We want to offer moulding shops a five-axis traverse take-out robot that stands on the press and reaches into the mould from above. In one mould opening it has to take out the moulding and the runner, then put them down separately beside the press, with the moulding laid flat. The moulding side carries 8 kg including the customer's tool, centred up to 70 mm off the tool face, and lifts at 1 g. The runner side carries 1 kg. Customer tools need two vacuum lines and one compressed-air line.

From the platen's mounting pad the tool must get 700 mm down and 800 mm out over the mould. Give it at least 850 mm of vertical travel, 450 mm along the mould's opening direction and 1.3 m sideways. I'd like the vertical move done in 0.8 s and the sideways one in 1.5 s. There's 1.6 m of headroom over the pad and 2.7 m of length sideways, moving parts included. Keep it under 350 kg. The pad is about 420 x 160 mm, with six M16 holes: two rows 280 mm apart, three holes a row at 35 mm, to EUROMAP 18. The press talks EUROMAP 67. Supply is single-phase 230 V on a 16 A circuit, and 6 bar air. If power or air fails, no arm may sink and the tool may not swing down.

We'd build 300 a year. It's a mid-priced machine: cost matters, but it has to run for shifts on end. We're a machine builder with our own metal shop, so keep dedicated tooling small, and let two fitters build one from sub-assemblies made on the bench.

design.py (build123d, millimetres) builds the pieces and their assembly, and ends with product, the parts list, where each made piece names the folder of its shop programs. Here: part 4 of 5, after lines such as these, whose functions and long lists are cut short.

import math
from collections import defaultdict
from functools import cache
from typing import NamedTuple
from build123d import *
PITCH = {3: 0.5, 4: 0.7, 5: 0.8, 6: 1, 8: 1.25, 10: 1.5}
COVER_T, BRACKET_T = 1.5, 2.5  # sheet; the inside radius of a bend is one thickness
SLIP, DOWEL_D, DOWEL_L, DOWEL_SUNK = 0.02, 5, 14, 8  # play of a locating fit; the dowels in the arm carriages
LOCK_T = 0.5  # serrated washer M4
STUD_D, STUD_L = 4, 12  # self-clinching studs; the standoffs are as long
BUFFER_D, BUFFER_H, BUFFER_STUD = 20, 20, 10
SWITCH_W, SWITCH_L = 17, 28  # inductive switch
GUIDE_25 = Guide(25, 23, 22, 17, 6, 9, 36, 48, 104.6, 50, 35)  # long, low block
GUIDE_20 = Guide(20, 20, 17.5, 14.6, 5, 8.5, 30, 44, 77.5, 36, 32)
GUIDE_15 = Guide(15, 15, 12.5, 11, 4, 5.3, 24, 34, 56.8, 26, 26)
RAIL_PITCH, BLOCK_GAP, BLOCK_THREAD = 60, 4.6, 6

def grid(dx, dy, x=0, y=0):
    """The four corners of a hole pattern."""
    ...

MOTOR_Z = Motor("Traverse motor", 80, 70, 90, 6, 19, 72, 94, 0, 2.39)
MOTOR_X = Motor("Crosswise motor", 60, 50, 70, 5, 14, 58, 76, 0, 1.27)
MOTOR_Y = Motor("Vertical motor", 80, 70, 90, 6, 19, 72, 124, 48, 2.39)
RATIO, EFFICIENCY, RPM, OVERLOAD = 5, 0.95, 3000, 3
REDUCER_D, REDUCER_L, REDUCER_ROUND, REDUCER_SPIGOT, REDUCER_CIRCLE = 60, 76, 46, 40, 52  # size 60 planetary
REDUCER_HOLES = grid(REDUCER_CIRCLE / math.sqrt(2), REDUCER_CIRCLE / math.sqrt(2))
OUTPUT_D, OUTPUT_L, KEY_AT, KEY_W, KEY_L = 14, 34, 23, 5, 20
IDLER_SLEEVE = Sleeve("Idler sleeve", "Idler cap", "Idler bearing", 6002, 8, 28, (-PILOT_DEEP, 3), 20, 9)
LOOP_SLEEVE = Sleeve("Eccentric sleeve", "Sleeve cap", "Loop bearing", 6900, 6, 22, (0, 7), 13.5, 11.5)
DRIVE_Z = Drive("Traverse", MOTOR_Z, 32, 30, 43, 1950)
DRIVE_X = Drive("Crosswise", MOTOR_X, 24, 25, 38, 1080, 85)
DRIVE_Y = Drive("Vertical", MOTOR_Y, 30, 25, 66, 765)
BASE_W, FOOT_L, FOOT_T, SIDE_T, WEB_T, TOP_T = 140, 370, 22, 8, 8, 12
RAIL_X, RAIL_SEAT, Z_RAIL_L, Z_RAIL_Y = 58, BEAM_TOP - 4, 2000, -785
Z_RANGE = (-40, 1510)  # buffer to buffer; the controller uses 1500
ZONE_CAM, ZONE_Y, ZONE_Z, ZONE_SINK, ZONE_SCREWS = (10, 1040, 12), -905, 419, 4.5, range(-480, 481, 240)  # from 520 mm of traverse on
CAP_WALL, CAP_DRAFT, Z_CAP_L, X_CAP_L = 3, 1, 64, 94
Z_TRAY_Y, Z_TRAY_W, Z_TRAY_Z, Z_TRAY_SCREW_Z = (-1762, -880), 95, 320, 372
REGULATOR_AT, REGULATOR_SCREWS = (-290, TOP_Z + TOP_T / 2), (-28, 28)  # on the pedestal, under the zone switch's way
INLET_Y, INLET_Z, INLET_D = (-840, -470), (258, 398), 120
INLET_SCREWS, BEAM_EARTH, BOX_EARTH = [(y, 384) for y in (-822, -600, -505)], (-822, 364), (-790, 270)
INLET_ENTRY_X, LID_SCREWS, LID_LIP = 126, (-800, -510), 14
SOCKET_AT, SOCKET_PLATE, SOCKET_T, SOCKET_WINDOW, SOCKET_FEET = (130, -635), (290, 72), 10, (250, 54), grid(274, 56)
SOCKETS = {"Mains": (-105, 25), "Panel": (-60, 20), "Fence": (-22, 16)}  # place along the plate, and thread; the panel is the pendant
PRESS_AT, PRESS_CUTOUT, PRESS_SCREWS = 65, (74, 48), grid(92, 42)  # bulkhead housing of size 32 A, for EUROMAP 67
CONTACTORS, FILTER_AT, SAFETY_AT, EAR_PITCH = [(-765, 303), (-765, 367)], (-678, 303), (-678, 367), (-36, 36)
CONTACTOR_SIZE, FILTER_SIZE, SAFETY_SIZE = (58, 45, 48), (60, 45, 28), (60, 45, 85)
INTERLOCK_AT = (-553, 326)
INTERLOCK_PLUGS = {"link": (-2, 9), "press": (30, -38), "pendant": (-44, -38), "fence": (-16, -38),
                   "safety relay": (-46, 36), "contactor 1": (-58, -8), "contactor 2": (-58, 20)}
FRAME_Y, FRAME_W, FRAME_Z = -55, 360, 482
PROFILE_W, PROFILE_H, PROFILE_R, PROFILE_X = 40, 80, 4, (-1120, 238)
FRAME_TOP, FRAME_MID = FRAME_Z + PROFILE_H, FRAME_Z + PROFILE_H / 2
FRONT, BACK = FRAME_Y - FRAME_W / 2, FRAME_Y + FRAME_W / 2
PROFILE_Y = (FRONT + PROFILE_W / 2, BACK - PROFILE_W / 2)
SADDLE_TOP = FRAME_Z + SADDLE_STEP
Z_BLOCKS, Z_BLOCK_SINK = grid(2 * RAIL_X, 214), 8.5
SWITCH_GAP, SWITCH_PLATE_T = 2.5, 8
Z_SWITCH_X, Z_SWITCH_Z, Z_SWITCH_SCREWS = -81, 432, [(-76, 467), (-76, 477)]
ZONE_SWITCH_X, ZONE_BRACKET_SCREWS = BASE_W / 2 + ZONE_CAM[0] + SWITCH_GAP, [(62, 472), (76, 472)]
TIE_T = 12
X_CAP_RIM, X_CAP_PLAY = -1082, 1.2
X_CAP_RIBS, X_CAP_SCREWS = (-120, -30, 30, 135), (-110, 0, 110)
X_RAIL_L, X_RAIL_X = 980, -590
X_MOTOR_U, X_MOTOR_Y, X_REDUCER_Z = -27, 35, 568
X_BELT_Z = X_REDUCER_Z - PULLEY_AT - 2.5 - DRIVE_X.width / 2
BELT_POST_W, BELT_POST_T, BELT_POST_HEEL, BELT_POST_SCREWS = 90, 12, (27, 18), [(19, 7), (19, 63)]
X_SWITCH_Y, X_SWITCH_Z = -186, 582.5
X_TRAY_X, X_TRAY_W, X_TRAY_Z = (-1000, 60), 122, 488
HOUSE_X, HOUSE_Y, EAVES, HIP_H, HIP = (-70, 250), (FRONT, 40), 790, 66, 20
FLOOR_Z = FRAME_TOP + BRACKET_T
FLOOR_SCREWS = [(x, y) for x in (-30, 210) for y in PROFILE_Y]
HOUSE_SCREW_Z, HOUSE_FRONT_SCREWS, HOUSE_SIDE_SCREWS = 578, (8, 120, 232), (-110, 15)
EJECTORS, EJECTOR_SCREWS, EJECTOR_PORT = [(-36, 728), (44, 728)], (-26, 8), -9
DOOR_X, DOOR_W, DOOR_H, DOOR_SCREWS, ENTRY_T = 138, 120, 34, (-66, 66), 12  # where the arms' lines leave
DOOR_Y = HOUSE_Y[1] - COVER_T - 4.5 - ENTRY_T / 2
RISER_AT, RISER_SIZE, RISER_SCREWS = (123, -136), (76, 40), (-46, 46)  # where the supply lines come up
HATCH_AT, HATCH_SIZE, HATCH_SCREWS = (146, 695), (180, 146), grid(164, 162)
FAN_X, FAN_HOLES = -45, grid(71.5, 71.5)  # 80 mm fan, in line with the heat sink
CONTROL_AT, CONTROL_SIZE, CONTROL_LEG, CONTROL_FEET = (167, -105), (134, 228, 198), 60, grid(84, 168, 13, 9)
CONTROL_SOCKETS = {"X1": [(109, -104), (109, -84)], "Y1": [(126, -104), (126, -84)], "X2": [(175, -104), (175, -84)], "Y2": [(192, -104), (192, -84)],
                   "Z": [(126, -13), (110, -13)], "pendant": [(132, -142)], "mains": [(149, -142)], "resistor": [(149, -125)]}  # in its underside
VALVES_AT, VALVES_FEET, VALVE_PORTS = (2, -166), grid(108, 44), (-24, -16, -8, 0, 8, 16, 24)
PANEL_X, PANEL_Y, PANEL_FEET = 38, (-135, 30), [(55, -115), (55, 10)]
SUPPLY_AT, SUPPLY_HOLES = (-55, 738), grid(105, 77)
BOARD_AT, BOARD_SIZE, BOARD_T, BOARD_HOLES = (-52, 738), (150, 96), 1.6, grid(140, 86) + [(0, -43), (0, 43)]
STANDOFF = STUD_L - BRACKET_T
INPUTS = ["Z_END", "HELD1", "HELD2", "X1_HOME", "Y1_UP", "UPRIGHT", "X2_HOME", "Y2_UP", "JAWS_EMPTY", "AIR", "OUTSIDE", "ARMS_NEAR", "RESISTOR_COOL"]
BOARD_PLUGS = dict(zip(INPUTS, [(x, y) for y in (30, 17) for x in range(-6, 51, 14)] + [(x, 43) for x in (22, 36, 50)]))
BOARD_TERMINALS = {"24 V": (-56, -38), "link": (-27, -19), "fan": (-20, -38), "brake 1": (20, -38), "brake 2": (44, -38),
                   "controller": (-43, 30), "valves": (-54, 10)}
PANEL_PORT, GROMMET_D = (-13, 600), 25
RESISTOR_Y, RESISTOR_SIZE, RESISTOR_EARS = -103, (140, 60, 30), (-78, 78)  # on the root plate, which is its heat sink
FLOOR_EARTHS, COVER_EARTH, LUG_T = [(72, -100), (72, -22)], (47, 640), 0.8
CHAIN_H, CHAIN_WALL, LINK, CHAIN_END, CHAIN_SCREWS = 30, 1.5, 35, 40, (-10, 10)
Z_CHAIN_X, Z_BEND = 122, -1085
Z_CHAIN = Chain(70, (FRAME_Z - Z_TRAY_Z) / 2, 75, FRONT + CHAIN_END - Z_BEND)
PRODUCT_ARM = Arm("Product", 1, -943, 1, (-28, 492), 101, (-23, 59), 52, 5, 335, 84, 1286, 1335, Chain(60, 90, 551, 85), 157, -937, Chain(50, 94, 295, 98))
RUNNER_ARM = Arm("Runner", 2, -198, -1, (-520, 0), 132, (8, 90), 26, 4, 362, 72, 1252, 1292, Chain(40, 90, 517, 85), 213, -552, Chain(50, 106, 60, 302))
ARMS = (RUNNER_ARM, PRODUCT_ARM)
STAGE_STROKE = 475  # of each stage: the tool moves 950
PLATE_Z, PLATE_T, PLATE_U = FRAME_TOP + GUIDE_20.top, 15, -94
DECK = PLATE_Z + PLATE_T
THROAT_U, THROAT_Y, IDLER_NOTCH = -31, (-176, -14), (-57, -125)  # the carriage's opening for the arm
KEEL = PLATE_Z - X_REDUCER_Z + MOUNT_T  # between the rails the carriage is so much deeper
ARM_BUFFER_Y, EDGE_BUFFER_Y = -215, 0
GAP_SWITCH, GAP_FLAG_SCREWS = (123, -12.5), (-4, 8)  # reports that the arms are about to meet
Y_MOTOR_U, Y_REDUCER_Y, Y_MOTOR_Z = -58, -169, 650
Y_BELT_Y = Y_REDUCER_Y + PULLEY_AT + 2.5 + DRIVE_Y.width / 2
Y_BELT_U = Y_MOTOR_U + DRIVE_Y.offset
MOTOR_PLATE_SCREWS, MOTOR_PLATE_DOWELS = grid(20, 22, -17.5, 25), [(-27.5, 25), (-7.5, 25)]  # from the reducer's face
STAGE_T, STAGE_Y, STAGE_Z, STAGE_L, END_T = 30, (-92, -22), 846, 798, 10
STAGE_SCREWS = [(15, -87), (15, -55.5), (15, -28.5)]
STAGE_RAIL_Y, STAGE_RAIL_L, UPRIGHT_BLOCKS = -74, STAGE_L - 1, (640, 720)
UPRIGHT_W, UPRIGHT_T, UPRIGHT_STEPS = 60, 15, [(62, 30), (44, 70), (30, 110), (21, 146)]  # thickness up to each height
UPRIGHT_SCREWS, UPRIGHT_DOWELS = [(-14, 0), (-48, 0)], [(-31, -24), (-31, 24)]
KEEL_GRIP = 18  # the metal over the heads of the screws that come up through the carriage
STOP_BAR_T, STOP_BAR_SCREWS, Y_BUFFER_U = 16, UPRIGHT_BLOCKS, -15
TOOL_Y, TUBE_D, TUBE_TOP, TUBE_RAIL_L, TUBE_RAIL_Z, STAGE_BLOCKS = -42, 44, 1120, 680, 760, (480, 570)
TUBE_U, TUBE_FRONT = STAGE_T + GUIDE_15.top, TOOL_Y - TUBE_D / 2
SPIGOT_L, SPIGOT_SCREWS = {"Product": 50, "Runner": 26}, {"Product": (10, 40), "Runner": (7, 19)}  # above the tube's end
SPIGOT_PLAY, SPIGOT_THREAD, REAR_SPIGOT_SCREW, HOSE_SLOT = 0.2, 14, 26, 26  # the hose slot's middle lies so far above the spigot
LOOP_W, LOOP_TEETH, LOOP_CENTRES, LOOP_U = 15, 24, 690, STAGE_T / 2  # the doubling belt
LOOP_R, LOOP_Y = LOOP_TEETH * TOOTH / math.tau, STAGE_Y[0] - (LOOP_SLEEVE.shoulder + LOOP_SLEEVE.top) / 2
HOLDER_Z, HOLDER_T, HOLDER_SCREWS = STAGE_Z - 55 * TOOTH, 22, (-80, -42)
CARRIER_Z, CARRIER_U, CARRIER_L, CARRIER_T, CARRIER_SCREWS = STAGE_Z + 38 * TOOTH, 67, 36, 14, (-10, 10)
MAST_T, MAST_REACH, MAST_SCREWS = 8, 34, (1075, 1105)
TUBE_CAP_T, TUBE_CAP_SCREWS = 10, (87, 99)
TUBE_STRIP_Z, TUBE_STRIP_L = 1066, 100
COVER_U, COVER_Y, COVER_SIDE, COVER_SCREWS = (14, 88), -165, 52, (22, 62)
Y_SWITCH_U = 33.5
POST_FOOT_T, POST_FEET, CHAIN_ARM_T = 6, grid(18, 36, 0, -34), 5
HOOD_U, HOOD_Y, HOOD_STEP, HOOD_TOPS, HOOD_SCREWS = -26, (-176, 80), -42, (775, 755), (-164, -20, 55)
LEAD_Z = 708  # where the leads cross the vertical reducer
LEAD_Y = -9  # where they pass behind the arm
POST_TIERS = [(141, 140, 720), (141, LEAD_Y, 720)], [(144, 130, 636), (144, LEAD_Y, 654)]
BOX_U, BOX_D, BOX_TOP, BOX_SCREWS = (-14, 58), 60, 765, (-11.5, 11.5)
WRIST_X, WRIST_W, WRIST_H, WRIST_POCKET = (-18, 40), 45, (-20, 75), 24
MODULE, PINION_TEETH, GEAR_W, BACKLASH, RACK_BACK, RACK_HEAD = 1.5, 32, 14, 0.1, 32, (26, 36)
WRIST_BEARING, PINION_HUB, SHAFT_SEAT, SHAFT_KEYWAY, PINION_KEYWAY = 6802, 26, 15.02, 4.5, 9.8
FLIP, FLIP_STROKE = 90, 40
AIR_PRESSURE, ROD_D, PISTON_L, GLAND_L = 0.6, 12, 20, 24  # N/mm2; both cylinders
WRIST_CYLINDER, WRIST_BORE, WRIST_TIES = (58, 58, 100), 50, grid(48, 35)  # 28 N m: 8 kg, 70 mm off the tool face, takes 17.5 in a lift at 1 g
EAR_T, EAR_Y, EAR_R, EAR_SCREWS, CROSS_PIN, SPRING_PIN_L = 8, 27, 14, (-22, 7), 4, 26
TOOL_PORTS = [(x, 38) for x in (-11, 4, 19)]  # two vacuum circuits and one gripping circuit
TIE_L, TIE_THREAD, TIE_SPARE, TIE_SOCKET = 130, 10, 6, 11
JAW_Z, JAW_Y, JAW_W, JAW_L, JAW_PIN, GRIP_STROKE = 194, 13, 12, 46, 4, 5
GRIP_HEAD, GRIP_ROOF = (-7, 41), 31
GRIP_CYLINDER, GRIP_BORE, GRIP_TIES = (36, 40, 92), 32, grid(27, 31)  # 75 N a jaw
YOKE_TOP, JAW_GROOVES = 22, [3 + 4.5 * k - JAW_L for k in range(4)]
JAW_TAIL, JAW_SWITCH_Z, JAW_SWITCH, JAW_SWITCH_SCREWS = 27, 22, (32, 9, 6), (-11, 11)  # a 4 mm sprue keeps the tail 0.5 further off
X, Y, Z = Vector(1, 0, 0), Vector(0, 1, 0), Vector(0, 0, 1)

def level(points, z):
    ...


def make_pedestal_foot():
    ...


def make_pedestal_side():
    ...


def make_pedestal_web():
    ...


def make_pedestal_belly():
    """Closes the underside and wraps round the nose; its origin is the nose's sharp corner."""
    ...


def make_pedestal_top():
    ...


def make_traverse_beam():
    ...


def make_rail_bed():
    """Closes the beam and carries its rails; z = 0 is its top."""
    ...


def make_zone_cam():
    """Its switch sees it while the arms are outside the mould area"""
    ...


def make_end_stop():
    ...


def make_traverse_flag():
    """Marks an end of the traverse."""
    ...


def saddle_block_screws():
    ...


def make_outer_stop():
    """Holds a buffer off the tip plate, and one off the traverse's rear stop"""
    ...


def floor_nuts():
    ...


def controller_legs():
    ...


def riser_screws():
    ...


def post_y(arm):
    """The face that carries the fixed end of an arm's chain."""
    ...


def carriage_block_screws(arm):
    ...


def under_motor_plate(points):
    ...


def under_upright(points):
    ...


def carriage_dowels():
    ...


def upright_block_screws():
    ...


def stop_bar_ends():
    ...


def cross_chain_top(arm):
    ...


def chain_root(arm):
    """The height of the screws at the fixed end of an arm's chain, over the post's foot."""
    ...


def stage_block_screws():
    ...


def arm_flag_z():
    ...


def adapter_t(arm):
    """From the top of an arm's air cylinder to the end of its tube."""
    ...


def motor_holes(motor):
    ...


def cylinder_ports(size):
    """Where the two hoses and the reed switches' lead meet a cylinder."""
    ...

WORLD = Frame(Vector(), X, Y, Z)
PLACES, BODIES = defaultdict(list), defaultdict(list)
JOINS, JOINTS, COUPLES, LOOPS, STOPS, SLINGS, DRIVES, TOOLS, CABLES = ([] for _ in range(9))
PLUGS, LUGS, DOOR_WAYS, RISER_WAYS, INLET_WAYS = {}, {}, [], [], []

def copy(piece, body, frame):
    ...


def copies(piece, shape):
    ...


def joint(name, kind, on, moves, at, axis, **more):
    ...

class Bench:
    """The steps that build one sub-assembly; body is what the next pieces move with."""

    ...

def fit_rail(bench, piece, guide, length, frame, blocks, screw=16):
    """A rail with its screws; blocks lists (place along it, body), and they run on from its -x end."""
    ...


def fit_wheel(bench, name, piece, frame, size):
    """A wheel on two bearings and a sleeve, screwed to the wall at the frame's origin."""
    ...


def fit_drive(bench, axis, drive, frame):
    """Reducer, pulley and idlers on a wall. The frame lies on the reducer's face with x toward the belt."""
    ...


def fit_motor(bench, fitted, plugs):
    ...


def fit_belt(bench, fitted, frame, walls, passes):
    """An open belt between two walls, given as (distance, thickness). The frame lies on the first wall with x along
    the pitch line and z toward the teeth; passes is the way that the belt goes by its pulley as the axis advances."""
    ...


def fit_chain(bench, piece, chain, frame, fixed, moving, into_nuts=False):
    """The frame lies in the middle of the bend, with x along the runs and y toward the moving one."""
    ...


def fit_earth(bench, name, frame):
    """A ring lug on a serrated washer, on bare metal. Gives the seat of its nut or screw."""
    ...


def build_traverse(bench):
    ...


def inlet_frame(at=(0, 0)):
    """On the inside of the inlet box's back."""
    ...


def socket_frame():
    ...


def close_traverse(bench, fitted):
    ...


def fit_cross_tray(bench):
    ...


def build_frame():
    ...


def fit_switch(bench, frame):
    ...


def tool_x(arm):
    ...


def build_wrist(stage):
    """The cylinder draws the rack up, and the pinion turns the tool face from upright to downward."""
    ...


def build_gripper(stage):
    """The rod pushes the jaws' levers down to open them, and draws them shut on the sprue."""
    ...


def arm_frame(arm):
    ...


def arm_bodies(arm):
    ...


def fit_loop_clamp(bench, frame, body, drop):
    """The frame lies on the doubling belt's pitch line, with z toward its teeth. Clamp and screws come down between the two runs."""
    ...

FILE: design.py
def build_telescope(arm):
    """Both stages with their guides and doubling belt, hanging on the upright."""
    a, (carriage_body, first, second), tag = arm_frame(arm), arm_bodies(arm), f"Y{arm.number}"
    lower = Bench(second, second)
    lower.put(f"{arm.name} tube", a.at(TUBE_U + arm.tube_w / 2, TOOL_Y, arm.tube_end))
    fit_rail(lower, "Second stage rail", GUIDE_15, TUBE_RAIL_L, a.at(TUBE_U, TOOL_Y, TUBE_RAIL_Z, along=Z, up=-X), [(z - TUBE_RAIL_Z, first) for z in STAGE_BLOCKS], 12)
    lower.put("Tube strip", a.at(CARRIER_U, TUBE_FRONT + arm.tube_wall, TUBE_STRIP_Z, along=Z, up=-Y), Z, TUBE_STRIP_L + 20)
    lower.put("Belt carrier", a.at(z=CARRIER_Z).flat(), -Y)
    lower.screws(5, 25, a, [(CARRIER_U, TUBE_FRONT - CARRIER_T, CARRIER_Z + z) for z in CARRIER_SCREWS], -Y)
    lower.put(f"{arm.name} mast", a.at(0, TUBE_FRONT - MAST_T / 2, TUBE_TOP, up=-Y).flat(), -Y)
    lower.screws(5, 20, a, [(CARRIER_U, TUBE_FRONT - MAST_T, z) for z in MAST_SCREWS], -Y)
    if arm is RUNNER_ARM:
        lower.put("Tube cap", a.at(z=TUBE_TOP + TUBE_CAP_T / 2).flat(), Z)
        lower.screws(4, 16, a, [(u, TUBE_FRONT - MAST_T, TUBE_TOP + TUBE_CAP_T / 2) for u in TUBE_CAP_SCREWS], -Y, "Button screw M")
    lower.take(build_wrist(second) if arm is PRODUCT_ARM else build_gripper(second), -Z)
    lower.screws(6, 16, WORLD, [(tool_x(arm) + arm.tube_w / 2, TOOL_Y, arm.tube_end + z) for z in SPIGOT_SCREWS[arm.name]], X)
    if arm is PRODUCT_ARM:  # it draws the spigot into the tube's corner
        lower.screws(6, 16, WORLD, [(tool_x(arm), TOOL_Y + TUBE_D / 2, arm.tube_end + REAR_SPIGOT_SCREW)], Y)

    bench = Bench(f"{arm.name.lower()} telescope", first)
    bench.put("First stage", a.at(z=STAGE_Z).flat())
    bench.take(lower, a.x)
    bench.screws(4, 35, a, [(0, y, STAGE_Z + z) for y, z in stage_block_screws()], -X)
    fit_rail(bench, "First stage rail", GUIDE_20, STAGE_RAIL_L, a.at(0, STAGE_RAIL_Y, STAGE_Z, along=Z, up=-X), [(z - STAGE_Z, carriage_body) for z in UPRIGHT_BLOCKS])
    bench.put("Upright", upright := a.at(-GUIDE_20.top, STAGE_RAIL_Y, DECK), -a.x, body=carriage_body)
    bench.screws(5, 20, upright, [(-UPRIGHT_T, y, z) for y, z in upright_block_screws()], -X, body=carriage_body)
    bench.put("Stop bar", a.at(0, bar := STAGE_RAIL_Y + (UPRIGHT_W + STOP_BAR_T) / 2, DECK, up=-Y).flat(), Y, body=carriage_body)
    bench.screws(6, 30, upright, [(-UPRIGHT_T / 2, UPRIGHT_W / 2 + STOP_BAR_T, z - DECK) for z in STOP_BAR_SCREWS], Y, body=carriage_body)
    wheels = []
    for name, end, tip, at in zip(("lower", "upper"), (-1, 1), stop_bar_ends(), (0, STAGE_STROKE)):
        buffer = bench.put("Buffer", a.at(Y_BUFFER_U, bar, tip, up=Z * end), body=carriage_body)
        plate = bench.put("Stage end", a.at(z=STAGE_Z + end * (STAGE_L + END_T) / 2).flat(), -Y, 150)
        bench.screws(5, 20, a, level(STAGE_SCREWS, STAGE_Z + end * (STAGE_L / 2 + END_T)), Z * end)
        STOPS.append({"joint": f"{tag} vertical", "at": at, "between": [plate, buffer]})
        wheels.append(fit_wheel(bench, f"{tag} {name} wheel", "Loop wheel", a.at(LOOP_U, STAGE_Y[0], STAGE_Z + end * LOOP_CENTRES / 2, up=-Y), LOOP_SLEEVE))
    belt = copy("Doubling belt", first, a.at(LOOP_U, LOOP_Y, STAGE_Z, along=Z, up=-Y))
    bench.steps.append({"put": [belt], "in_place": "wound"})  # it is endless, and goes on together with the second wheel
    COUPLES.append({"follows": f"{tag} lower wheel", "drive": f"{tag} upper wheel", "between": wheels, "belt": belt})
    return bench, belt, wheels[1], fit_loop_clamp(bench, a.at(LOOP_U + LOOP_R, LOOP_Y, CARRIER_Z, along=Z, up=-X), second, 40)


def build_arm(bench, arm):
    a, (carriage_body, first, second) = arm_frame(arm), arm_bodies(arm)
    across, down, doubled = f"X{arm.number} crosswise", f"Y{arm.number} vertical", f"Y{arm.number} second stage"
    slide = Bench(carriage_body, carriage_body)
    plate = slide.put(f"{arm.name} carriage", a.at(z=PLATE_Z))
    JOINS.extend([pin, plate, "press"] for pin in slide.put(f"Dowel {DOWEL_D}x{DOWEL_L}", a.facing(level(carriage_dowels(), DECK - DOWEL_SUNK), Z)))
    holder = slide.put("Belt holder", a.at(0, LOOP_Y, HOLDER_Z, up=-Y).flat(), -Z)
    slide.screws(6, 35, a, [(u, LOOP_Y, PLATE_Z - KEEL - HOLDER_T) for u in HOLDER_SCREWS], -Z)
    fit_motor(slide, cross := fit_drive(slide, across, DRIVE_X, a.at(X_MOTOR_U, X_MOTOR_Y, X_REDUCER_Z, along=Y * arm.hand)), -Y)
    fit_switch(slide, a.at(PLATE_U, X_SWITCH_Y, X_SWITCH_Z, along=Z, up=-X))
    if arm is PRODUCT_ARM:
        slide.put("Gap flag", flag := a.at(arm.plate_end, 0, PLATE_Z, along=Y, up=X))
        slide.button_screws(flag, [(y, PLATE_T / 2, BRACKET_T) for y in GAP_FLAG_SCREWS])
    else:
        fit_switch(slide, a.at(*GAP_SWITCH, DECK, along=Y))
    bench.body = carriage_body
    bench.take(slide, Z, 120)
    bench.screws(5, 12, a, level(carriage_block_screws(arm), DECK - 8))
    gear = Bench(f"{arm.name.lower()} vertical drive", carriage_body)
    gear.put("Motor plate", wall := a.at(Y_MOTOR_U, Y_REDUCER_Y, Y_MOTOR_Z, up=-Y))
    fit_motor(gear, lift := fit_drive(gear, down, DRIVE_Y, wall), Z)
    bench.take(gear, Z)
    bench.screws(6, 30, a, level(under_motor_plate(MOTOR_PLATE_SCREWS), DECK - KEEL_GRIP), -Z)

    telescope, belt, wheel, carried = build_telescope(arm)
    bench.take(telescope, a.x, 240, DOWEL_L - DOWEL_SUNK + 2)
    bench.screws(10, 35, a, level(under_upright(UPRIGHT_SCREWS), DECK - KEEL_GRIP), -Z)
    held = fit_loop_clamp(bench, a.at(LOOP_U - LOOP_R, LOOP_Y, HOLDER_Z, along=Z, up=X), carriage_body, 230)
    bench.body = first
    fit_belt(bench, lift, a.at(Y_BELT_U, Y_BELT_Y, STAGE_Z + STAGE_L / 2, along=-Z, up=X), (STAGE_L, END_T), -Z)
    guard = Bench(f"{arm.name.lower()} arm cover", first)
    guard.put(f"{arm.name} arm cover", cover := a.at(0, COVER_Y, STAGE_Z, up=-Y))
    guard.put("Arm flag", cover.at(Y_SWITCH_U, arm_flag_z()))
    guard.button_screws(cover, [(Y_SWITCH_U, arm_flag_z(), -COVER_T)], -Z)
    bench.take(guard, a.x, 130)
    bench.button_screws(cover, [(u, end * (STAGE_L + END_T) / 2, 0) for u in COVER_SCREWS for end in (-1, 1)])

    joint(across, "slide", "frame", carriage_body, a.point(0, PROFILE_Y[0], PLATE_Z), X, range=arm.stroke,
          **({"after": {"X1 crosswise": PRODUCT_ARM.stroke[0]}} if arm is RUNNER_ARM else {}))
    joint(down, "slide", carriage_body, first, a.point(0, STAGE_RAIL_Y, STAGE_Z), -Z, range=[0, STAGE_STROKE])
    joint(doubled, "slide", first, second, a.point(TUBE_U, TOOL_Y, TUBE_RAIL_Z), -Z, range=[0, STAGE_STROKE])
    COUPLES.insert(0, {"follows": f"Y{arm.number} upper wheel", "drive": down, "between": [wheel, held], "belt": belt})
    COUPLES.append({"follows": doubled, "drive": down, "ratio": 1, "between": [carried, held], "belt": belt})
    return cross, holder


def dress_arm(bench, arm):
    """Chains and their brackets, then the hoods."""
    a, (carriage_body, _, second) = arm_frame(arm), arm_bodies(arm)
    bench.body = carriage_body
    bracket, base = Bench(f"{arm.name.lower()} chain bracket", carriage_body), WORLD.at(*a.point(arm.chain_u, post_y(arm), DECK))  # MIG fillet welds
    foot = bracket.put("Post foot", base)
    post = bracket.put(f"{arm.name} chain post", web := base.at(z=POST_FOOT_T, up=-Y), Z)
    bracket.clinch(post, web, [(u, chain_root(arm), -BRACKET_T) for u in CHAIN_SCREWS], -Z)
    reach = bracket.put(f"{arm.name} chain arm", base.at(0, BRACKET_T, cross_chain_top(arm) - DECK), Y)
    JOINS.extend([[post, foot, "weld"], [reach, post, "weld"]])
    bench.take(bracket, Z)
    bench.screws(5, 16, base, level(POST_FEET, POST_FOOT_T))
    fit_chain(bench, f"{arm.name} cross chain", arm.cross_chain, WORLD.at(arm.bend, arm.lane, X_TRAY_Z + arm.cross_chain.radius, up=-Y), "frame", carriage_body)
    fit_chain(bench, f"{arm.name} arm chain", arm.chain, a.at(arm.chain_u, TUBE_FRONT + arm.chain.radius, arm.arch, along=-Z, up=-X), carriage_body, second)
    fit_switch(bench, a.at(Y_SWITCH_U, THROAT_Y[0], DECK, along=-Y))
    bench.put("Switch hood", box := WORLD.at(*a.point(sum(BOX_U) / 2, FRONT - 2 - COVER_T, DECK), along=-X, up=Y), Z, 60)
    bench.button_screws(box, [(u, -PLATE_T / 2, 0) for u in BOX_SCREWS], -Z)
    bench.put(f"{arm.name} hood", hood := a.at(PLATE_U - COVER_T, 0, DECK, along=Y, up=X), -a.x, 80)
    bench.button_screws(hood, [(y, -PLATE_T / 2, 0) for y in HOOD_SCREWS], -Z)
    if arm is PRODUCT_ARM:
        bench.put("Buffer", hood.at(EDGE_BUFFER_Y, -PLATE_T / 2, up=-Z), travel=15)


def panel_frame(at):
    return WORLD.at(PANEL_X + BRACKET_T, *at, along=Y, up=X)


def hatch_frame():
    return WORLD.at(HATCH_AT[0], HOUSE_Y[1], HATCH_AT[1], along=-X, up=Y)


def build_floor():
    floor, inside = Bench("housing floor", "frame"), COVER_T + BRACKET_T
    sheet = floor.put("Housing floor", WORLD.at(z=FRAME_TOP))
    floor.clinch(sheet, WORLD, level(floor_nuts(), FRAME_TOP), -Z)
    floor.clinch(sheet, WORLD, level(riser_screws(), FLOOR_Z), Z)
    floor.clinch(sheet, WORLD, [(x, FRONT + inside, HOUSE_SCREW_Z) for x in HOUSE_FRONT_SCREWS], Y)
    for x, inward in zip(HOUSE_X, (1, -1)):
        floor.clinch(sheet, WORLD, [(x + inward * inside, y, HOUSE_SCREW_Z) for y in HOUSE_SIDE_SCREWS], X * inward)
    floor.clinch(sheet, WORLD, level(FLOOR_EARTHS, FRAME_TOP), Z, "Clinch stud")
    floor.put("Floor entry", WORLD.at(*RISER_AT, FRAME_TOP), -Z)
    floor.screws(4, 16, WORLD, level(riser_screws(), FRAME_TOP - ENTRY_T), -Z)
    return floor


def build_panel():
    panel, board = Bench("control panel", "frame"), panel_frame(BOARD_AT)
    sheet = panel.put("Control panel", WORLD.at(PANEL_X, 0, FLOOR_Z))
    panel.clinch(sheet, board, level(BOARD_HOLES, -BRACKET_T), Z, "Standoff")
    panel.put("Grommet", WORLD.at(PANEL_X, *PANEL_PORT, along=Y, up=X))
    panel.put("Power supply", WORLD.at(PANEL_X, *SUPPLY_AT, along=-Y, up=-X))
    panel.screws(3, 6, panel_frame(SUPPLY_AT), level(SUPPLY_HOLES, 0))
    panel.put("Interface board", board.at(z=STANDOFF))
    panel.screws(3, 6, board, level(BOARD_HOLES, STANDOFF + BOARD_T))
    return panel


def build_housing():
    housing, middle = Bench("housing", "frame"), sum(HOUSE_Y) / 2  # TIG corner welds, ground flush
    wrap = housing.put("Housing wrap", WORLD.at(0, FRONT, FRAME_TOP))
    earth = WORLD.at(COVER_EARTH[0], HOUSE_Y[1] - COVER_T, COVER_EARTH[1], along=-Z, up=-Y)
    housing.clinch(wrap, WORLD, [(x, FRONT + COVER_T, z + a) for x, z in EJECTORS for a in EJECTOR_SCREWS], Y, "Clinch nut M3")
    housing.clinch(wrap, hatch_frame(), level(HATCH_SCREWS, -COVER_T), -Z)
    housing.clinch(wrap, earth, [(0, 0, -COVER_T)], Z, "Clinch stud")
    for piece, x, inward in (("Housing side", HOUSE_X[0], X), ("Vented side", HOUSE_X[1], -X)):
        JOINS.append([housing.put(piece, WORLD.at(x, middle, FRAME_TOP, along=Z.cross(inward), up=inward), -inward), wrap, "weld"])
    housing.put("Nut M4", fit_earth(housing, "cover", earth))
    for x, z in EJECTORS:
        unit = WORLD.at(x, FRONT, z, along=Z, up=-Y)
        housing.step([copy("Vacuum ejector", "frame", unit), copy("Vacuum switch", "frame", unit)], -Y, 20)
        housing.screws(3, 12, unit, [(a, 0, 9) for a in EJECTOR_SCREWS])
    return housing


def build_controls(bench):
    bench.body = "frame"
    bench.take(build_floor(), Z, 160)
    bench.screws(5, 12, WORLD, level(FLOOR_SCREWS, FLOOR_Z))
    bench.take(build_panel(), Z, 240)
    bench.button_screws(WORLD, level(PANEL_FEET, FLOOR_Z + BRACKET_T))
    for name, at in zip(("mains", "floor"), FLOOR_EARTHS):
        bench.put("Nut M4", fit_earth(bench, name, WORLD.at(*at, FLOOR_Z, along=Y)))
    bench.put("Valve island", island := WORLD.at(*VALVES_AT, FLOOR_Z))
    bench.button_screws(island, level(VALVES_FEET, 3))
    unit = Bench("controller on its legs", "frame")
    unit.put("Controller", WORLD.at(*CONTROL_AT, FLOOR_Z + CONTROL_LEG))
    unit.put("Controller leg", WORLD.facing(level(controller_legs(), FLOOR_Z), Z), -Z)
    bench.take(unit, Z, 240)
    bench.screws(4, 10, WORLD, level(controller_legs(), FRAME_TOP), -Z, "Button screw M")
    bench.put("Door entry", door := WORLD.at(DOOR_X, DOOR_Y, FLOOR_Z))
    bench.screws(4, 40, door, [(x, 0, DOOR_H) for x in DOOR_SCREWS])
    bench.take(build_housing(), Z, 240)
    bench.button_screws(WORLD, [(x, FRONT, HOUSE_SCREW_Z) for x in HOUSE_FRONT_SCREWS], -Y)
    for x, out in zip(HOUSE_X, (-X, X)):
        bench.button_screws(WORLD, [(x, y, HOUSE_SCREW_Z) for y in HOUSE_SIDE_SCREWS], out)
    hatch = Bench("fan hatch", "frame")
    hatch.put("Hatch", lid := hatch_frame())
    hatch.put("Fan", lid.at(FAN_X, up=-Z))
    hatch.screws(5.5, 16, lid.at(FAN_X), level(FAN_HOLES, COVER_T), Z, "Tapping screw ")
    bench.take(hatch, Y, 40)
    bench.put("Lock washer M4", lid.facing(level(HATCH_SCREWS, COVER_T), Z))  # their teeth earth the hatch
    bench.button_screws(lid, level(HATCH_SCREWS, COVER_T + LOCK_T))


def build_robot():
    bench = Bench("robot", "base")
    build_traverse(bench)
    frame, traverse, buffers = build_frame()
    bench.take(frame, Z)
    bench.screws(6, 25, WORLD.at(y=FRAME_Y), level(saddle_block_screws(), SADDLE_TOP - Z_BLOCK_SINK), body="frame")
    joint("Z traverse", "slide", "base", "frame", Vector(RAIL_X, FRAME_Y, RAIL_SEAT), -Y, range=Z_RANGE)
    close_traverse(bench, traverse)
    belts = []
    for arm in ARMS:
        cross, holder = build_arm(bench, arm)
        STOPS.append({"joint": cross[0], "at": arm.stroke[arm.hand < 0], "between": [holder, buffers[arm]]})
        belts.append((cross, WORLD.at(PROFILE_X[0], X_MOTOR_Y + arm.hand * DRIVE_X.offset, X_BELT_Z, up=Y * arm.hand)))
    nose = arm_frame(RUNNER_ARM).at(RUNNER_ARM.plate_end, ARM_BUFFER_Y, PLATE_Z + PLATE_T / 2, along=Y, up=X)
    between = [bench.put("Buffer", nose, body="runner carriage"), "Product carriage-1"]
    STOPS.extend({"joint": f"X{arm.number} crosswise", "at": arm.stroke[arm.hand > 0], "between": between} for arm in ARMS)
    bench.body = "frame"
    fit_cross_tray(bench)
    for cross, line in belts:
        fit_belt(bench, cross, line, (-BELT_POST_T / 2 - PROFILE_X[0], TIE_T), -X)
    bench.put("Frame cap", WORLD.at(X_CAP_RIM, FRAME_Y, FRAME_MID, along=-Y, up=-X), travel=80)
    under = FRAME_Z - CAP_WALL - X_CAP_PLAY + (X_CAP_RIM - PROFILE_X[0] + TIE_T / 4) * math.tan(math.radians(CAP_DRAFT))
    bench.screws(4, 10, WORLD, [(PROFILE_X[0] - TIE_T / 2, FRAME_Y + y, under) for y in X_CAP_SCREWS], -Z, "Button screw M")
    for arm in ARMS:
        dress_arm(bench, arm)
    fit_motor(bench, traverse, Y)
    build_controls(bench)
    parents = {j["moves"]: j["on"] for j in JOINTS}

    def depth(body):
        return 1 + depth(parents[body]) if body in parents else 0

    JOINTS.sort(key=lambda j: depth(j["moves"]))
    return bench.steps


# ================================================================ cables and hoses, all of them
POWER, SIGNAL, AIR, EARTH = "black rubber", "dark grey plastic", "light grey plastic", "green plastic"


def route(d, finish, *legs):
    """A line through corners. Each leg is a body and its corners; a corner's fourth number is its radius."""
    corners = [(body, Vector(*tuple(p)[:3]), (*p, 3.2 * d)[3]) for body, *points in legs for p in points]
    spots = [p for _, p, _ in corners]
    ways = [(b - a).normalized() for a, b in zip(spots, spots[1:])]
    reach = [0] + [r * math.tan(math.radians(a.get_angle(b)) / 2) for (_, _, r), a, b in zip(corners[1:], ways, ways[1:])] + [0]
    through = []
    for k, way in enumerate(ways):
        share = min(1, (spots[k + 1] - spots[k]).length / max(reach[k] + reach[k + 1], 1))
        for body, point in ((corners[k][0], spots[k] + way * reach[k] * share), (corners[k + 1][0], spots[k + 1] - way * reach[k + 1] * share)):
            if not through or (point - Vector(through[-1][1])).length > 1:
                through.append([body, [round(v, 2) for v in point], [round(v, 3) for v in way]])
    CABLES.append({"d": d, "finish": finish, "through": through})


def control_sockets(name):
    return [Vector(x, y, FLOOR_Z + CONTROL_LEG - 3) for x, y in CONTROL_SOCKETS[name]]


def board_plug(at):
    return panel_frame(BOARD_AT).point(*at, STANDOFF + BOARD_T + 2)


def aisle(plug, x):
    """From a plug straight out into the free room before its board."""
    return plug, (x, plug.Y, plug.Z)


def jumper(d, finish, body, start, end, x):
    route(d, finish, (body, *aisle(start, x), *aisle(end, x)[::-1]))


def input_lead(name, x, y):
    """From an input's plug down the aisle, and under the controller to a point over the floor."""
    plug, z = board_plug(BOARD_PLUGS[name]), FLOOR_Z + CONTROL_LEG - 10
    out = 68 + 2 * INPUTS.index(name)
    return *aisle(plug, out), (out, plug.Y, 690), (out, y, 650), (out, y, z), (x, y, z)


def riser(d, x, y, z):
    """The corner under a line's way through the housing's floor."""
    RISER_WAYS.append((x - RISER_AT[0], y - RISER_AT[1], d))
    return x, y, z


def wire_supply():
    """Inside the inlet box, and from it and the regulator through the traverse chain to the housing."""
    low, high, bend = Z_TRAY_Z + CHAIN_H / 2, FRAME_Z - CHAIN_H / 2, Z_CHAIN.radius - CHAIN_H / 2
    plug = {name: inlet_frame(INTERLOCK_AT).point(*at, STUD_L + BOARD_T) for name, at in INTERLOCK_PLUGS.items()}
    mains, pendant, fence, press = (socket_frame().point(x, 0, 0) for x in (*(at for at, _ in SOCKETS.values()), PRESS_AT))
    line_filter, relay = inlet_frame(FILTER_AT).at(z=FILTER_SIZE[2]), inlet_frame(SAFETY_AT).at(z=SAFETY_SIZE[2])
    first, second = (inlet_frame(at).at(z=CONTACTOR_SIZE[2]) for at in CONTACTORS)

    def carry(d, finish, start, x, *end):
        route(d, finish, ("base", *start, (x, Z_BEND + Z_CHAIN.fixed + 20, low), (x, Z_BEND - bend, low, bend)), ("frame", (x, Z_BEND - bend, high, bend), *end))

    def from_box(d, finish, start, x, y, *end):
        INLET_WAYS.append((x - INLET_ENTRY_X, 0, d))
        carry(d, finish, (*start, (x, INLET_Y[0] + 25, low)), x, riser(d, x, y, high), *end)

    def from_socket(d, finish, start, end):
        route(d, finish, ("base", start, start + Z * 3 * d, *aisle(end, start.X)[::-1]))

    from_socket(5, POWER, mains - X * 9, line_filter.point(-22, 0, 0))
    route(3, EARTH, ("base", mains + X * 5, mains + Vector(5, 0, 14), (LUGS["beam"][1].X + 12, BEAM_EARTH[0], mains.Z + 14), *LUGS["beam"][::-1]))
    route(3, EARTH, ("base", mains + Y * 7, *[(x, mains.Y + 7, BOX_EARTH[1]) for x in (mains.X, LUGS["box"][1].X)], *LUGS["box"][::-1]))
    jumper(5, POWER, "base", line_filter.point(10, -14, 0), first.point(15, -14, 0), 150)
    jumper(5, POWER, "base", first.point(-15, 12, 0), second.point(-15, -12, 0), 170)
    for k, contactor in enumerate((first, second), 1):
        jumper(4, SIGNAL, "base", plug[f"contactor {k}"], contactor.point(24, 0, 0), 168)
    jumper(6, SIGNAL, "base", plug["safety relay"], relay.point(15, 10, 0), 180)
    from_socket(5, SIGNAL, pendant - X * 6, plug["pendant"])
    from_socket(4, SIGNAL, fence + X * 2, plug["fence"])
    route(9, SIGNAL, ("base", press + Vector(12, 28, 0), *aisle(plug["press"], press.X + 12)[::-1]))

    (to_pendant,), (to_mains,), link = control_sockets("pendant"), control_sockets("mains"), board_plug(BOARD_TERMINALS["link"])
    from_box(8.5, POWER, aisle(second.point(10, 14, 0), to_mains.X), to_mains.X, to_mains.Y, to_mains)
    from_box(8, SIGNAL, [(to_pendant.X, pendant.Y, z) for z in (pendant.Z, low)], to_pendant.X, to_pendant.Y, to_pendant)
    from_box(6, POWER, (*aisle(line_filter.point(22, 10, 0), 120), (120, FILTER_AT[0] - 30, low)), 120, -152, (120, -152, 605), (70, -152, 605), *to_supply(-28, 70))
    from_box(8.5, SIGNAL, aisle(plug["link"], 111), 111, -142, (111, -142, 590), (93, -142, 615), (93, -142, link.Z), *aisle(link, 93)[::-1])
    outlet, gauge, over = *(Vector(BASE_W / 2 + x, REGULATOR_AT[0] - y, REGULATOR_AT[1]) for x, y in ((25, 22), (53, 16))), INLET_Z[1] + 6
    ends = INLET_Y[1] + 15, INLET_Y[0] - 30
    carry(10, AIR, (outlet, outlet - Y * 20, *[(125, y, over) for y in ends]), 95, (95, VALVES_AT[1], high), (95, VALVES_AT[1], 531), (*VALVES_AT, 531), (*VALVES_AT, FLOOR_Z))
    carry(3, SIGNAL, (gauge, gauge - Y * 20, *[(135, y, over) for y in ends]), 103.5, riser(3, 103.5, -130, high), *input_lead("AIR", 103.5, -130)[::-1])


def to_supply(z, x):
    """From the aisle round the panel's edge to a terminal of the 24 V supply."""
    end = Vector(PANEL_X - 16, SUPPLY_AT[0] - 56, SUPPLY_AT[1] + z)
    return (x, PANEL_Y[0] - 17, end.Z), (0, PANEL_Y[0] - 17, end.Z), (0, end.Y, end.Z), end


def wire_housing():
    terminal = {name: board_plug(at) for name, at in BOARD_TERMINALS.items()}
    (mains,), (resistor,), under = control_sockets("mains"), control_sockets("resistor"), FLOOR_Z + CONTROL_LEG - 16
    route(3, EARTH, ("frame", mains + Y * 5, (mains.X, mains.Y + 5, under), (130, -118, under - 8), (80, -112, under - 8), (72, -50, under - 8), (72, -50, LUGS["mains"][0].Z), LUGS["mains"][0]))
    route(3, EARTH, ("frame", *LUGS["floor"], LUGS["floor"][1] + Z * 22, *LUGS["cover"][::-1]))
    route(5, POWER, ("frame", *aisle(terminal["24 V"], 80), *to_supply(20, 80)))
    route(7, SIGNAL, ("frame", *aisle(terminal["controller"], CONTROL_AT[0] - CONTROL_SIZE[0] / 2 - 3)))
    route(6, SIGNAL, ("frame", *aisle(terminal["valves"], 73), (73, VALVES_AT[1], terminal["valves"].Z), (VALVES_AT[0] + 40, VALVES_AT[1], 690), (VALVES_AT[0] + 40, VALVES_AT[1], FLOOR_Z + 58)))
    for side, colour in ((-2.5, "red plastic"), (2.5, "black plastic")):
        fan = hatch_frame().point(FAN_X + 40, 28 + side, -15)
        route(1.6, colour, ("frame", *aisle(terminal["fan"] + Vector(10, side, 0), 92), (92, fan.Y, fan.Z), fan))
    for arm in ARMS:  # the brake pair leaves the motor cable's jacket at its plug
        start, end, x = terminal[f"brake {arm.number}"], control_sockets(f"Y{arm.number}")[0] + Y * 6, 84 + 4 * arm.number
        route(3, POWER, ("frame", *aisle(start, x), (x, end.Y + 5, 640), (x, end.Y + 5, under + 4 - 4 * arm.number), (end.X, end.Y + 5, under + 4 - 4 * arm.number), end))
    for plug, socket, d, finish, z in zip(PLUGS["Z"], control_sockets("Z"), (7, 6), (POWER, SIGNAL), (PANEL_PORT[1] - 5, PANEL_PORT[1] + 2.5)):
        route(d, finish, ("frame", plug, (plug.X, plug.Y, z), (socket.X, socket.Y, z), socket))
    face = PROFILE_X[1] - RESISTOR_SIZE[2]
    route(6, POWER, ("frame", (face, resistor.Y, FRAME_MID), riser(6, resistor.X, resistor.Y, FRAME_MID), resistor))
    end, zone = Vector(Z_SWITCH_X - 4, FRONT - SWITCH_PLATE_T - SWITCH_W / 2, Z_SWITCH_Z + SWITCH_L), Vector(ZONE_SWITCH_X + SWITCH_L, BACK + SWITCH_PLATE_T + SWITCH_W / 2, ZONE_Z)
    for name, start, x, y, z in (("RESISTOR_COOL", [(face, -125, 505)], 135, -125, 505),
                                 ("OUTSIDE", [*aisle(zone, 122), (122, zone.Y, 474)], 122, -120, 474),
                                 ("Z_END", [end, (end.X, end.Y, 474), (-105, end.Y, 474), (-105, -180, 474), (-105, -135, 500), (0, -135, 500)], 112, -124, 500)):
        route(3, SIGNAL, ("frame", *start, riser(3, x, y, z), *input_lead(name, x, y)[::-1]))
    for k, (x, z) in enumerate(EJECTORS):
        feed, lead = Vector(x - 4, FRONT, z + EJECTOR_PORT - 2), Vector(x, FRONT, z + EJECTOR_PORT + 5)
        route(6, AIR, ("frame", (feed.X, VALVES_AT[1] - 18, FLOOR_Z + 58), (feed.X, VALVES_AT[1] - 18, feed.Z), feed))
        route(3, SIGNAL, ("frame", lead, lead + Y * (60 - 6 * k), (86 + 5 * k, -170, 790), (86 + 5 * k, -85, 782), *aisle(board_plug(BOARD_PLUGS[f"HELD{k + 1}"]), 86 + 5 * k)[::-1]))

def wire_arm(arm):
    """From the housing through an arm's crosswise chain to its motors and switches, and over its arch to the tool."""
    a, (carriage_body, first, second), main = arm_frame(arm), arm_bodies(arm), arm is PRODUCT_ARM
    lanes = iter([(across, layer) for across in (18, 7.5, 0.5, -5, -12, -20) for layer in (-6, 6)])
    door, swing, spread = (105, 34, 0.75) if main else (171, 28, 0.8)
    valves = iter(VALVE_PORTS[:3] if main else VALVE_PORTS[3:5])

    def lay(d, finish, source, on_carriage, *beyond, tier=()):
        """The first of the corners on the carriage takes its x from the lane that the line leaves the chain in.
        A line with a tier passes the chain post by the corners of that."""
        across, layer = next(lanes)
        x, y, z, r = door + across, arm.lane + across, FLOOR_Z + 17 + layer, arm.cross_chain.radius - CHAIN_H / 2 - layer
        low, turn = X_TRAY_Z + CHAIN_H / 2 + layer, arm.bend + arm.cross_chain.moving + swing + spread * across
        past = [a.point(*at) for at in tier] or [Vector(turn, on_carriage[0].Y, on_carriage[0].Z)]
        DOOR_WAYS.append((x - DOOR_X, z - FLOOR_Z, d))
        route(d, finish, ("frame", *source(x, z), (x, y, z), (0, y, z), (-90, y, low), (arm.bend - r, y, low, r)),
              (carriage_body, (arm.bend - r, y, low + 2 * r, r), (past[0].X, y, low + 2 * r), *past, *on_carriage), *beyond)

    def plugged(socket):
        return lambda x, z: (socket, (socket.X, socket.Y, z), (x, -45, z))

    def sensed(name):
        y = 4 * INPUTS.index(name) - 84
        return lambda x, z: (*input_lead(name, x, y), (x, y, z))

    def valve(x, z):
        y = VALVES_AT[1] + next(valves)
        return (VALVES_AT[0] + 48, y, z), (x, y, z)

    def ejector(at):
        port = Vector(at[0] + 4, FRONT, at[1] + EJECTOR_PORT - 2)
        return lambda x, z: (port, port + Y * 24, (x, VALVES_AT[1], port.Z - 40), (x, VALVES_AT[1], z))

    def forward(u, low, high=LEAD_Z):
        """Behind the arm, and up over the foot of its upright."""
        return a.point(u, LEAD_Y, low), a.point(u, -50, high)

    across, down = f"X{arm.number}", f"Y{arm.number}"
    tiers = POST_TIERS if main else ((), ())
    for plug, socket, d, finish, u, z, tier in zip(PLUGS[down], control_sockets(down), (10, 6), (POWER, SIGNAL), (-68, -78), (660, 650), tiers):
        lay(d, finish, plugged(socket), [*forward(u, z), a.point(u, -200, LEAD_Z), (plug.X, -260, plug.Z + 7), (plug.X, -310, plug.Z), plug], tier=tier)
    for plug, socket, d, finish, z in zip(PLUGS[across], control_sockets(across), (7, 6), (POWER, SIGNAL), (664, 684)):
        lay(d, finish, plugged(socket), [Vector(plug.X, plug.Y, z), plug])
    end_u, gap_y, switch_z, over = PLATE_U - SWITCH_W / 2, (COVER_Y + THROAT_Y[0]) / 2, DECK + SWITCH_W / 2, LEAD_Z + 22
    lay(3, SIGNAL, sensed(f"{across}_HOME"), [*forward(-84, 644), *(a.point(u, X_SWITCH_Y, z) for u, z in ((-84, LEAD_Z), (end_u, LEAD_Z), (end_u, X_SWITCH_Z + SWITCH_L)))])
    lay(3, SIGNAL, sensed(f"{down}_UP"), [*forward(-88, 640, over), a.point(-88, gap_y, over), a.point(5, gap_y, over), a.point(5, -205, over),
                                          *(a.point(Y_SWITCH_U, y, z) for y, z in ((-222, LEAD_Z), (-222, switch_z), (THROAT_Y[0] - SWITCH_L, switch_z)))])

    size = WRIST_CYLINDER if main else GRIP_CYLINDER
    cylinder = WORLD.at(tool_x(arm), TOOL_Y, arm.tube_end - adapter_t(arm) - size[2])
    slot, behind = arm.tube_end + SPIGOT_L[arm.name] + HOSE_SLOT, TOOL_Y + (55 if main else 44)
    tails = [[(p.X, behind, slot + 8), (p.X, behind, p.Z), p] for p in (cylinder.point(*port) for port in cylinder_ports(size))]
    if not main:  # the lead goes on round the gripper's head to the jaw switch
        switch = Vector(tool_x(arm) + JAW_SWITCH[0] / 2, TOOL_Y - (size[1] + JAW_SWITCH[2]) / 2, JAW_Z + JAW_SWITCH_Z)
        tails[2][1:] = [(tails[2][0][0], behind, switch.Z), (switch.X + 10, TOOL_Y + 20, switch.Z), *aisle(switch, switch.X + 10)[::-1]]
    lines = [(4 if main else 3, SIGNAL, sensed("UPRIGHT" if main else "JAWS_EMPTY"), tails[2]), (4, AIR, valve, tails[1]), (4, AIR, valve, tails[0])]
    if main:
        ports = [[(tool_x(arm) + x, TOOL_Y + y, z) for z in (slot - 8, arm.tube_end + 17)] for x, y in TOOL_PORTS]
        lines += [(6, AIR, source, tail) for source, tail in zip((ejector(EJECTORS[0]), valve, ejector(EJECTORS[1])), ports)]
    r, back, front = arm.chain.radius - CHAIN_H / 2, post_y(arm) - CHAIN_H / 2, TUBE_FRONT + CHAIN_H / 2
    for k, (d, finish, source, tail) in enumerate(lines):
        x, (inside, _, leave) = a.point(arm.chain_u, 0, 0).X - 8 * (k - (len(lines) - 1) / 2), tail[0]
        inside, deep = tool_x(arm) + 0.55 * (inside - tool_x(arm)), TOOL_Y + (4 if k < 3 else -6)
        lay(d, finish, source, [Vector(x, 45 - 6 * k, 640), (x, back, 640), (x, back, arm.arch - arm.chain.fixed)],
            (first, (x, back, arm.arch + r, r), (x, front, arm.arch + r, r)),
            (second, (x, front, arm.arch - arm.chain.moving - 8), (inside, deep, TUBE_TOP + 4), (inside, deep, leave), *tail))
    if not main:
        lay(3, SIGNAL, sensed("ARMS_NEAR"), [a.point(GAP_SWITCH[0], GAP_SWITCH[1] + SWITCH_L + y, switch_z) for y in (20, 0)])


def tool_air():
    """The gripping circuit's way through the wrist adapter and its two fittings."""
    (x, y), top = TOOL_PORTS[1], PRODUCT_ARM.tube_end
    above, below = ([tool_x(PRODUCT_ARM) + x, TOOL_Y + y, z] for z in (top + 17, top - adapter_t(PRODUCT_ARM) - 17))
    return {"of": "air", "bar": 10 * AIR_PRESSURE, "in": above, "out": below, "bore": 2}


# ================================================================ parts list
STEEL, SHEET, ALLOY, EXTRUDED, GEAR_STEEL = "mild steel S235", "steel DC01", "aluminium 6061-T6", "aluminium 6063-T6", "alloy steel 42CrMo4"
WHITE, ANODISED, BLACKENED, ZINC = "#e9e8e6 paint", "aluminium", "blackened steel", "zinc steel"
MADE = [
    (STEEL, WHITE, ["Pedestal foot", "Pedestal side", "Pedestal web", "Pedestal belly", "Pedestal top", "Traverse beam", "Rail bed",
                    "Post foot", "Product chain arm", "Runner chain arm"]),
    (SHEET, WHITE, ["Traverse flag", "Traverse tray", "Cross tray", "Housing wrap", "Housing side", "Vented side", "Product hood", "Runner hood", "Switch hood",
                    "Product chain post", "Runner chain post", "Product arm cover", "Runner arm cover", "Hatch", "Inlet box", "Inlet lid"]),
    (SHEET, ZINC, ["Housing floor", "Control panel", "Gap flag"]),
    (STEEL, ZINC, ["Rail strip", "Root strip", "Tube strip", "Cross flag", "Zone cam"]),
    ("free-cutting steel 11SMnPb30", BLACKENED, ["Arm flag"]),
    (EXTRUDED, ANODISED, ["Cross profile", "First stage", "Product tube", "Runner tube"]),
    (ALLOY, ANODISED, ["End stop", "Socket plate", "Saddle", "Switch bracket", "Zone bracket", "Root plate", "Tip plate", "Belt post", "Outer stop", "Inner stop",
                       "Idler", "Wide idler", "Belt anchor", "Wide belt anchor", "Belt tensioner", "Wide belt tensioner", "Belt clamp", "Wide belt clamp",
                       "Narrow belt clamp", "Product carriage", "Runner carriage", "Motor plate", "Upright", "Stop bar", "Belt holder", "Stage end",
                       "Belt carrier", "Tube cap", "Wrist adapter", "Wrist body", "Flap ear", "Flap", "Gripper adapter", "Gripper head"]),
    (ALLOY, WHITE, ["Product mast", "Runner mast"]),
    (ALLOY, "#77777a paint", ["Tool plate"]),
    (GEAR_STEEL, BLACKENED, ["Idler sleeve", "Idler cap", "Eccentric sleeve", "Sleeve cap", "Wrist pinion", "Wrist shaft", "Wrist rack", "Gripper yoke"]),
    (GEAR_STEEL, "nickel", ["Jaw"]),
    ("phosphor bronze", "bronze", ["Rack slide"]),
    ("ABS", "#efeeec plastic", ["Traverse cap", "Frame cap"]),
    ("FR4", "green plastic", ["Interface board", "Interlock board"]),
]


def threads(m, points, way, depth, male=False, pitch=None):
    return [{"male": male, "d": m, "pitch": pitch or PITCH[m], "from": Vector(p), "to": Vector(p) + way * depth} for p in points]


def sold(name, material, finish, grams, **more):
    return {"bought": name, "material": material, "finish": finish, "grams": round(grams, 1), **more}


def drive_parts():
    parts = {}
    for motor, name, grams in ((MOTOR_Z, "750 W, 80 mm flange", (1750, 550, 150)), (MOTOR_X, "400 W, 60 mm flange", (900, 280, 120)),
                               (MOTOR_Y, "750 W, 80 mm flange, with 24 V spring brake of 3.2 N m", (1950, 650, 150, 700))):
        name = f"AC servo motor 230 V {name}, {motor.torque} N m, {RPM} rpm, 17-bit encoder"
        for part, finish, mass in zip(("stator", "rotor", "encoder", "brake"), ("#4c4c4e paint", "steel", "#333335 plastic", "#4c4c4e paint"), grams):
            parts[f"{motor.name} {part}"] = sold(name, "steel", finish, mass)
    for motor, grams in ((MOTOR_X, 620), (MOTOR_Y, 820)):
        name = f"planetary reducer size 60, {RATIO}:1, 40 N m, radial load 1.5 kN, for {motor.flange} mm servo"
        tapped = threads(5, level(REDUCER_HOLES, 0), Z, 9) + threads(motor.screw, level(motor_holes(motor), REDUCER_L), -Z, 14)
        parts[f"Reducer {motor.flange}"] = sold(name, "aluminium", ANODISED, grams, threads=tapped)
        parts[f"Reducer output {motor.flange}"] = sold(name, "steel", "steel", 290, threads=threads(5, [(0, 0, -OUTPUT_L)], Z, 12))
        parts[f"Reducer input {motor.flange}"] = sold(name, "steel", "steel", 140)
    for drive in (DRIVE_Z, DRIVE_X, DRIVE_Y):
        name, per_mm = f"timing belt HTD 5M, {drive.width} wide, open, polyurethane with steel cords, {drive.length} between its ends", 0.0045 * drive.width
        parts[f"{drive.name} belt run"] = sold(name, "TPU", "#f2f0e8 plastic", per_mm * drive.length, flexible=True)
        parts[f"{drive.name} belt bight"] = sold(name, "TPU", "#f2f0e8 plastic", per_mm * 2 * drive.offset, flexible=True)
        parts[f"{drive.name} pulley"] = sold(f"timing pulley HTD 5M, {drive.teeth} teeth, {drive.width} mm belt, bore 14 H7, keyway", "steel C45", BLACKENED, 0.013 * drive.teeth ** 2 * drive.width)
    parts["Doubling belt"] = sold("timing belt HTD 5M, 15 wide, endless, 1500 long, polyurethane with steel cords", "TPU", "#f2f0e8 plastic", 100, flexible=True)
    parts["Loop wheel"] = sold("timing idler pulley HTD 5M, 24 teeth, 15 mm belt, bore 22 N7", "aluminium", ANODISED, 42)
    for guide, load, per_mm, grams, rails in ((GUIDE_25, 32.7, 3.21, 550, {"Traverse": Z_RAIL_L}),
                                              (GUIDE_20, 17.8, 2.21, 300, {"Crosswise": X_RAIL_L, "First stage": STAGE_RAIL_L}),
                                              (GUIDE_15, 7.8, 1.25, 150, {"Second stage": TUBE_RAIL_L})):
        name = f"profile rail and carriage {guide.size}, {guide.top} high, cut to length, {load} kN"
        parts |= {f"{rail} rail": sold(name, "bearing steel", "ground steel", per_mm * length) for rail, length in rails.items()}
        tapped = threads(guide.screw, level(grid(guide.hole_x, guide.hole_y), guide.top), -Z, BLOCK_THREAD)
        parts[f"Guide block {guide.size}"] = sold(name, "bearing steel", BLACKENED, grams, threads=tapped)
    chains = {"Traverse chain": Z_CHAIN} | {f"{arm.name} {kind} chain": chain for arm in ARMS for kind, chain in (("arm", arm.chain), ("cross", arm.cross_chain))}
    for piece, chain in chains.items():
        length = round(chain.fixed + chain.moving + math.pi * (chain.radius - CHAIN_H / 2))
        parts[piece] = sold(f"nylon cable chain {CHAIN_H} x {chain.width}, {length} long, with end brackets", "PA6", "#4a4b4d plastic", 0.012 * chain.width * length, flexible=True)
    return parts


def control_parts():
    flip = f"air cylinder {WRIST_BORE} x {FLIP_STROKE}, with end cushions, throttles, pilot check valves and two reed switches"
    grip = f"flat air cylinder {GRIP_BORE} x {GRIP_STROKE}, with throttles and a pilot check valve on the rod side"
    vacuum = "compact vacuum ejector 24 V, sucking without current, with check valve, blow-off valve, filter, silencer and digital vacuum switch"
    sockets = {"Mains": "power inlet, 2 poles and earth, 250 V 25 A", "Panel": "keyed circular panel socket M23, 19 poles, 60 V", "Fence": "keyed circular panel socket, 4 poles, 60 V"}
    return {
        "Wrist cylinder": sold(flip, "aluminium", ANODISED, 590),
        "Wrist piston": sold(flip, "stainless steel", "stainless steel", 180, threads=threads(8, [(0, 0, RACK_HEAD[1] - WRIST_H[1])], -Z, 10, True)),
        "Gripper cylinder": sold(grip, "aluminium", ANODISED, 300),
        "Gripper piston": sold(grip, "stainless steel", "stainless steel", 95, threads=threads(6, [(0, 0, YOKE_TOP - GRIP_HEAD[1])], -Z, 7, True)),
        "Vacuum ejector": sold(vacuum, "PBT", "#d6d6d4 plastic", 110),
        "Vacuum switch": sold(vacuum, "PC", "#3a3538 plastic", 1.2),
        "Valve island": sold("valve island, four 5/2 solenoid valves 24 V 1 W and two direct air outlets, push-in ports", "aluminium", ANODISED, 850),
        "Filter regulator": sold("air filter regulator G1/4 with gauge, low-air switch and bracket", "aluminium", ANODISED, 420),
        "Tool fitting": sold("push-in pneumatic fitting M5, 6 mm tube, straight, 10 bar", "brass", "nickel", 11, threads=threads(5, [(0, 0, 0)], -Z, 4, True)),
        "Controller": sold("robot controller with five servo drives on one DC link, 230 V 3.6 kVA, 15 A peak an axis, stop ramp, dynamic braking, two-channel safe torque off",
                           "aluminium", "dark grey paint", 4800, threads=threads(4, level(CONTROL_FEET, 0), Z, 8)),
        "Controller leg": sold(f"hexagon spacer M4 x {CONTROL_LEG}, male and female, 10 across flats", "mild steel", ZINC, 40,
                               threads=threads(4, [(0, 0, 0)], Z, 10) + threads(4, [(0, 0, CONTROL_LEG)], Z, 6, True)),
        "Power supply": sold("enclosed power supply 24 V 108 W, 4.5 A, 129 x 97 x 30", "aluminium", ANODISED, 340, threads=threads(3, level(SUPPLY_HOLES, 0), Z, 4.5)),
        "Contactor": sold("safety contactor 230 V 20 A, coil 24 V, with mirror contact", "PA6", "grey plastic", 230),
        "Safety relay": sold("safety relay 24 V, two channels with cross-fault detection, monitored reset, one instant and two 0.5 s delayed outputs", "PA6", "yellow plastic", 220),
        "Mains filter": sold("mains filter 250 V 20 A with 20 A fuse", "steel", ZINC, 210),
        "Braking resistor": sold("braking resistor 40 ohm, 200 W, aluminium-clad, with thermal switch", "aluminium", ANODISED, 520),
        "Fan": sold("axial fan 80 x 80 x 25, 24 V 2.4 W, 64 m3/h", "PBT", "black plastic", 74),
        "Proximity switch": sold("inductive proximity switch 17 x 17, 24 V, 4 mm", "PBT", "#c9c62a plastic", 25),
        "Jaw switch": sold("flat inductive proximity switch 32 x 9 x 6, 24 V, switching point taught in from 0.5 to 2 mm, hysteresis 0.1 mm", "PBT", "black plastic", 4),
        **{f"{name} socket": sold(f"{kind}, M{SOCKETS[name][1]} x 1.5 thread", "brass", "nickel", 0.14 * SOCKETS[name][1] ** 2,
                                  threads=threads(SOCKETS[name][1], [(0, 0, 0)], -Z, SOCKET_T, True, 1.5)) for name, kind in sockets.items()},
        "Press socket": sold("rectangular bulkhead socket, size 32 A, 50 poles, to EUROMAP 67", "aluminium", "grey paint", 210),
    }


def standard_parts():
    standards = {"Cap": "ISO4762", "Button": "ISO7380", "Set": "ISO4026", "Tapping": "TAPPING"}
    parts = {piece: {"bought": f"{standards[piece.split()[0]]} {piece.split()[-1]}"} for piece in PLACES if " screw " in piece}
    parts |= {f"{use} bearing {ring}": {"bought": f"BEARING {number}"} for use, number in (("Idler", IDLER_SLEEVE.bearing), ("Loop", LOOP_SLEEVE.bearing), ("Wrist", WRIST_BEARING))
              for ring in ("inner", "outer")}
    parts |= {piece: {"bought": f"ISO2338 {piece.split()[-1]}"} for piece in PLACES if piece.startswith("Dowel")}
    parts |= {f"Slot nut M{m}": sold(f"T-slot nut for profile, slot 6, M{m}, steel", "mild steel", ZINC, 6.5, threads=threads(m, [(0, 0, 1)], -Z, 6)) for m in (4, 5)}
    return parts | {
        "Key 5x5x20": sold(f"parallel key DIN6885 A {KEY_W} x {KEY_W} x {KEY_L}, steel C45", "steel C45", "bright steel", 3.7),
        "Dowel 4x12": sold("hardened dowel pin 4 m6 x 12, steel, ISO 8734", "hardened steel, 60 HRC", "ground steel", 1.2),
        "Dowel 4x32": sold("hardened dowel pin 4 m6 x 32, steel, ISO 8734", "hardened steel, 60 HRC", "ground steel", 3.1),
        "Tie rod": {"bought": f"ROD M4x{TIE_L}"},
        "Nut M4": {"bought": "ISO4032 M4"},
        "Lock nut M4": {"bought": "ISO10511 M4"},
        "Lock nut M5": {"bought": "ISO4035 M5"},
        "Clinch nut M3": {"bought": "CLINCH M3"},
        "Clinch nut M4": {"bought": "CLINCH M4"},
        "Clinch stud": {"bought": f"STUD M{STUD_D}x{STUD_L}"},
        "Standoff": {"bought": f"STANDOFF M3x{STUD_L}"},
        "Lock washer M4": sold("serrated lock washer DIN6798 A 4.3", "spring steel", ZINC, 0.14),
        "Lock washer M5": sold("serrated lock washer DIN6798 A 5.3", "spring steel", ZINC, 0.26),
        "Spring pin": sold(f"slotted spring pin ISO 8752 {CROSS_PIN} x {SPRING_PIN_L}, heavy duty, 11.24 kN", "spring steel", BLACKENED, 1.6),
        "Door entry": sold("split cable entry frame with rubber strain relief grommets, 22 ways", "PA6", "black plastic", 70),
        "Floor entry": sold("split cable entry plate with rubber strain relief grommets, 9 ways", "PA6", "black plastic", 55),
        "Box entry": sold("split cable entry plate with rubber strain relief grommets, 4 ways", "PA6", "black plastic", 55),
        "Earth lug": sold("crimp ring terminal M4 for 2.5 mm2", "copper", "blue plastic", 1.5),
        "Grommet": sold("rubber grommet for a 25 mm hole, 25 x 19, 2.5 mm panel", "rubber", "black rubber", 4),
        "End washer": sold("large washer ISO7094 M5, 5.5 x 18 x 2", "mild steel", ZINC, 3.6),
        "Buffer": sold("polyurethane stop buffer 20 x 20, stud M6", "TPU", "#9a6424 plastic", 12, threads=threads(6, [(0, 0, 0)], -Z, BUFFER_STUD, True)),
    }


if __name__ == "__main__":
    order = build_robot()
    wire_supply()
    wire_housing()
    for each in ARMS:
        wire_arm(each)

    assembly = Compound(children=[
        *copies("Pedestal foot", make_pedestal_foot()),  # Pedestal foot
        *copies("Pedestal web", make_pedestal_web()),  # Pedestal web
        *copies("Pedestal top", make_pedestal_top()),  # Pedestal top
        *copies("Pedestal side", make_pedestal_side()),  # Pedestal side
        *copies("Pedestal belly", make_pedestal_belly()),  # Pedestal belly
        *copies("Traverse beam", make_traverse_beam()),  # Traverse beam
        *copies("Rail bed", make_rail_bed()),  # Rail bed
        *copies("End stop", make_end_stop()),  # End stop
        *copies("Outer stop", make_outer_stop()),  # Outer stop
        *copies("Traverse flag", make_traverse_flag()),  # Traverse flag
        *copies("Zone cam", make_zone_cam()),  # Zone cam
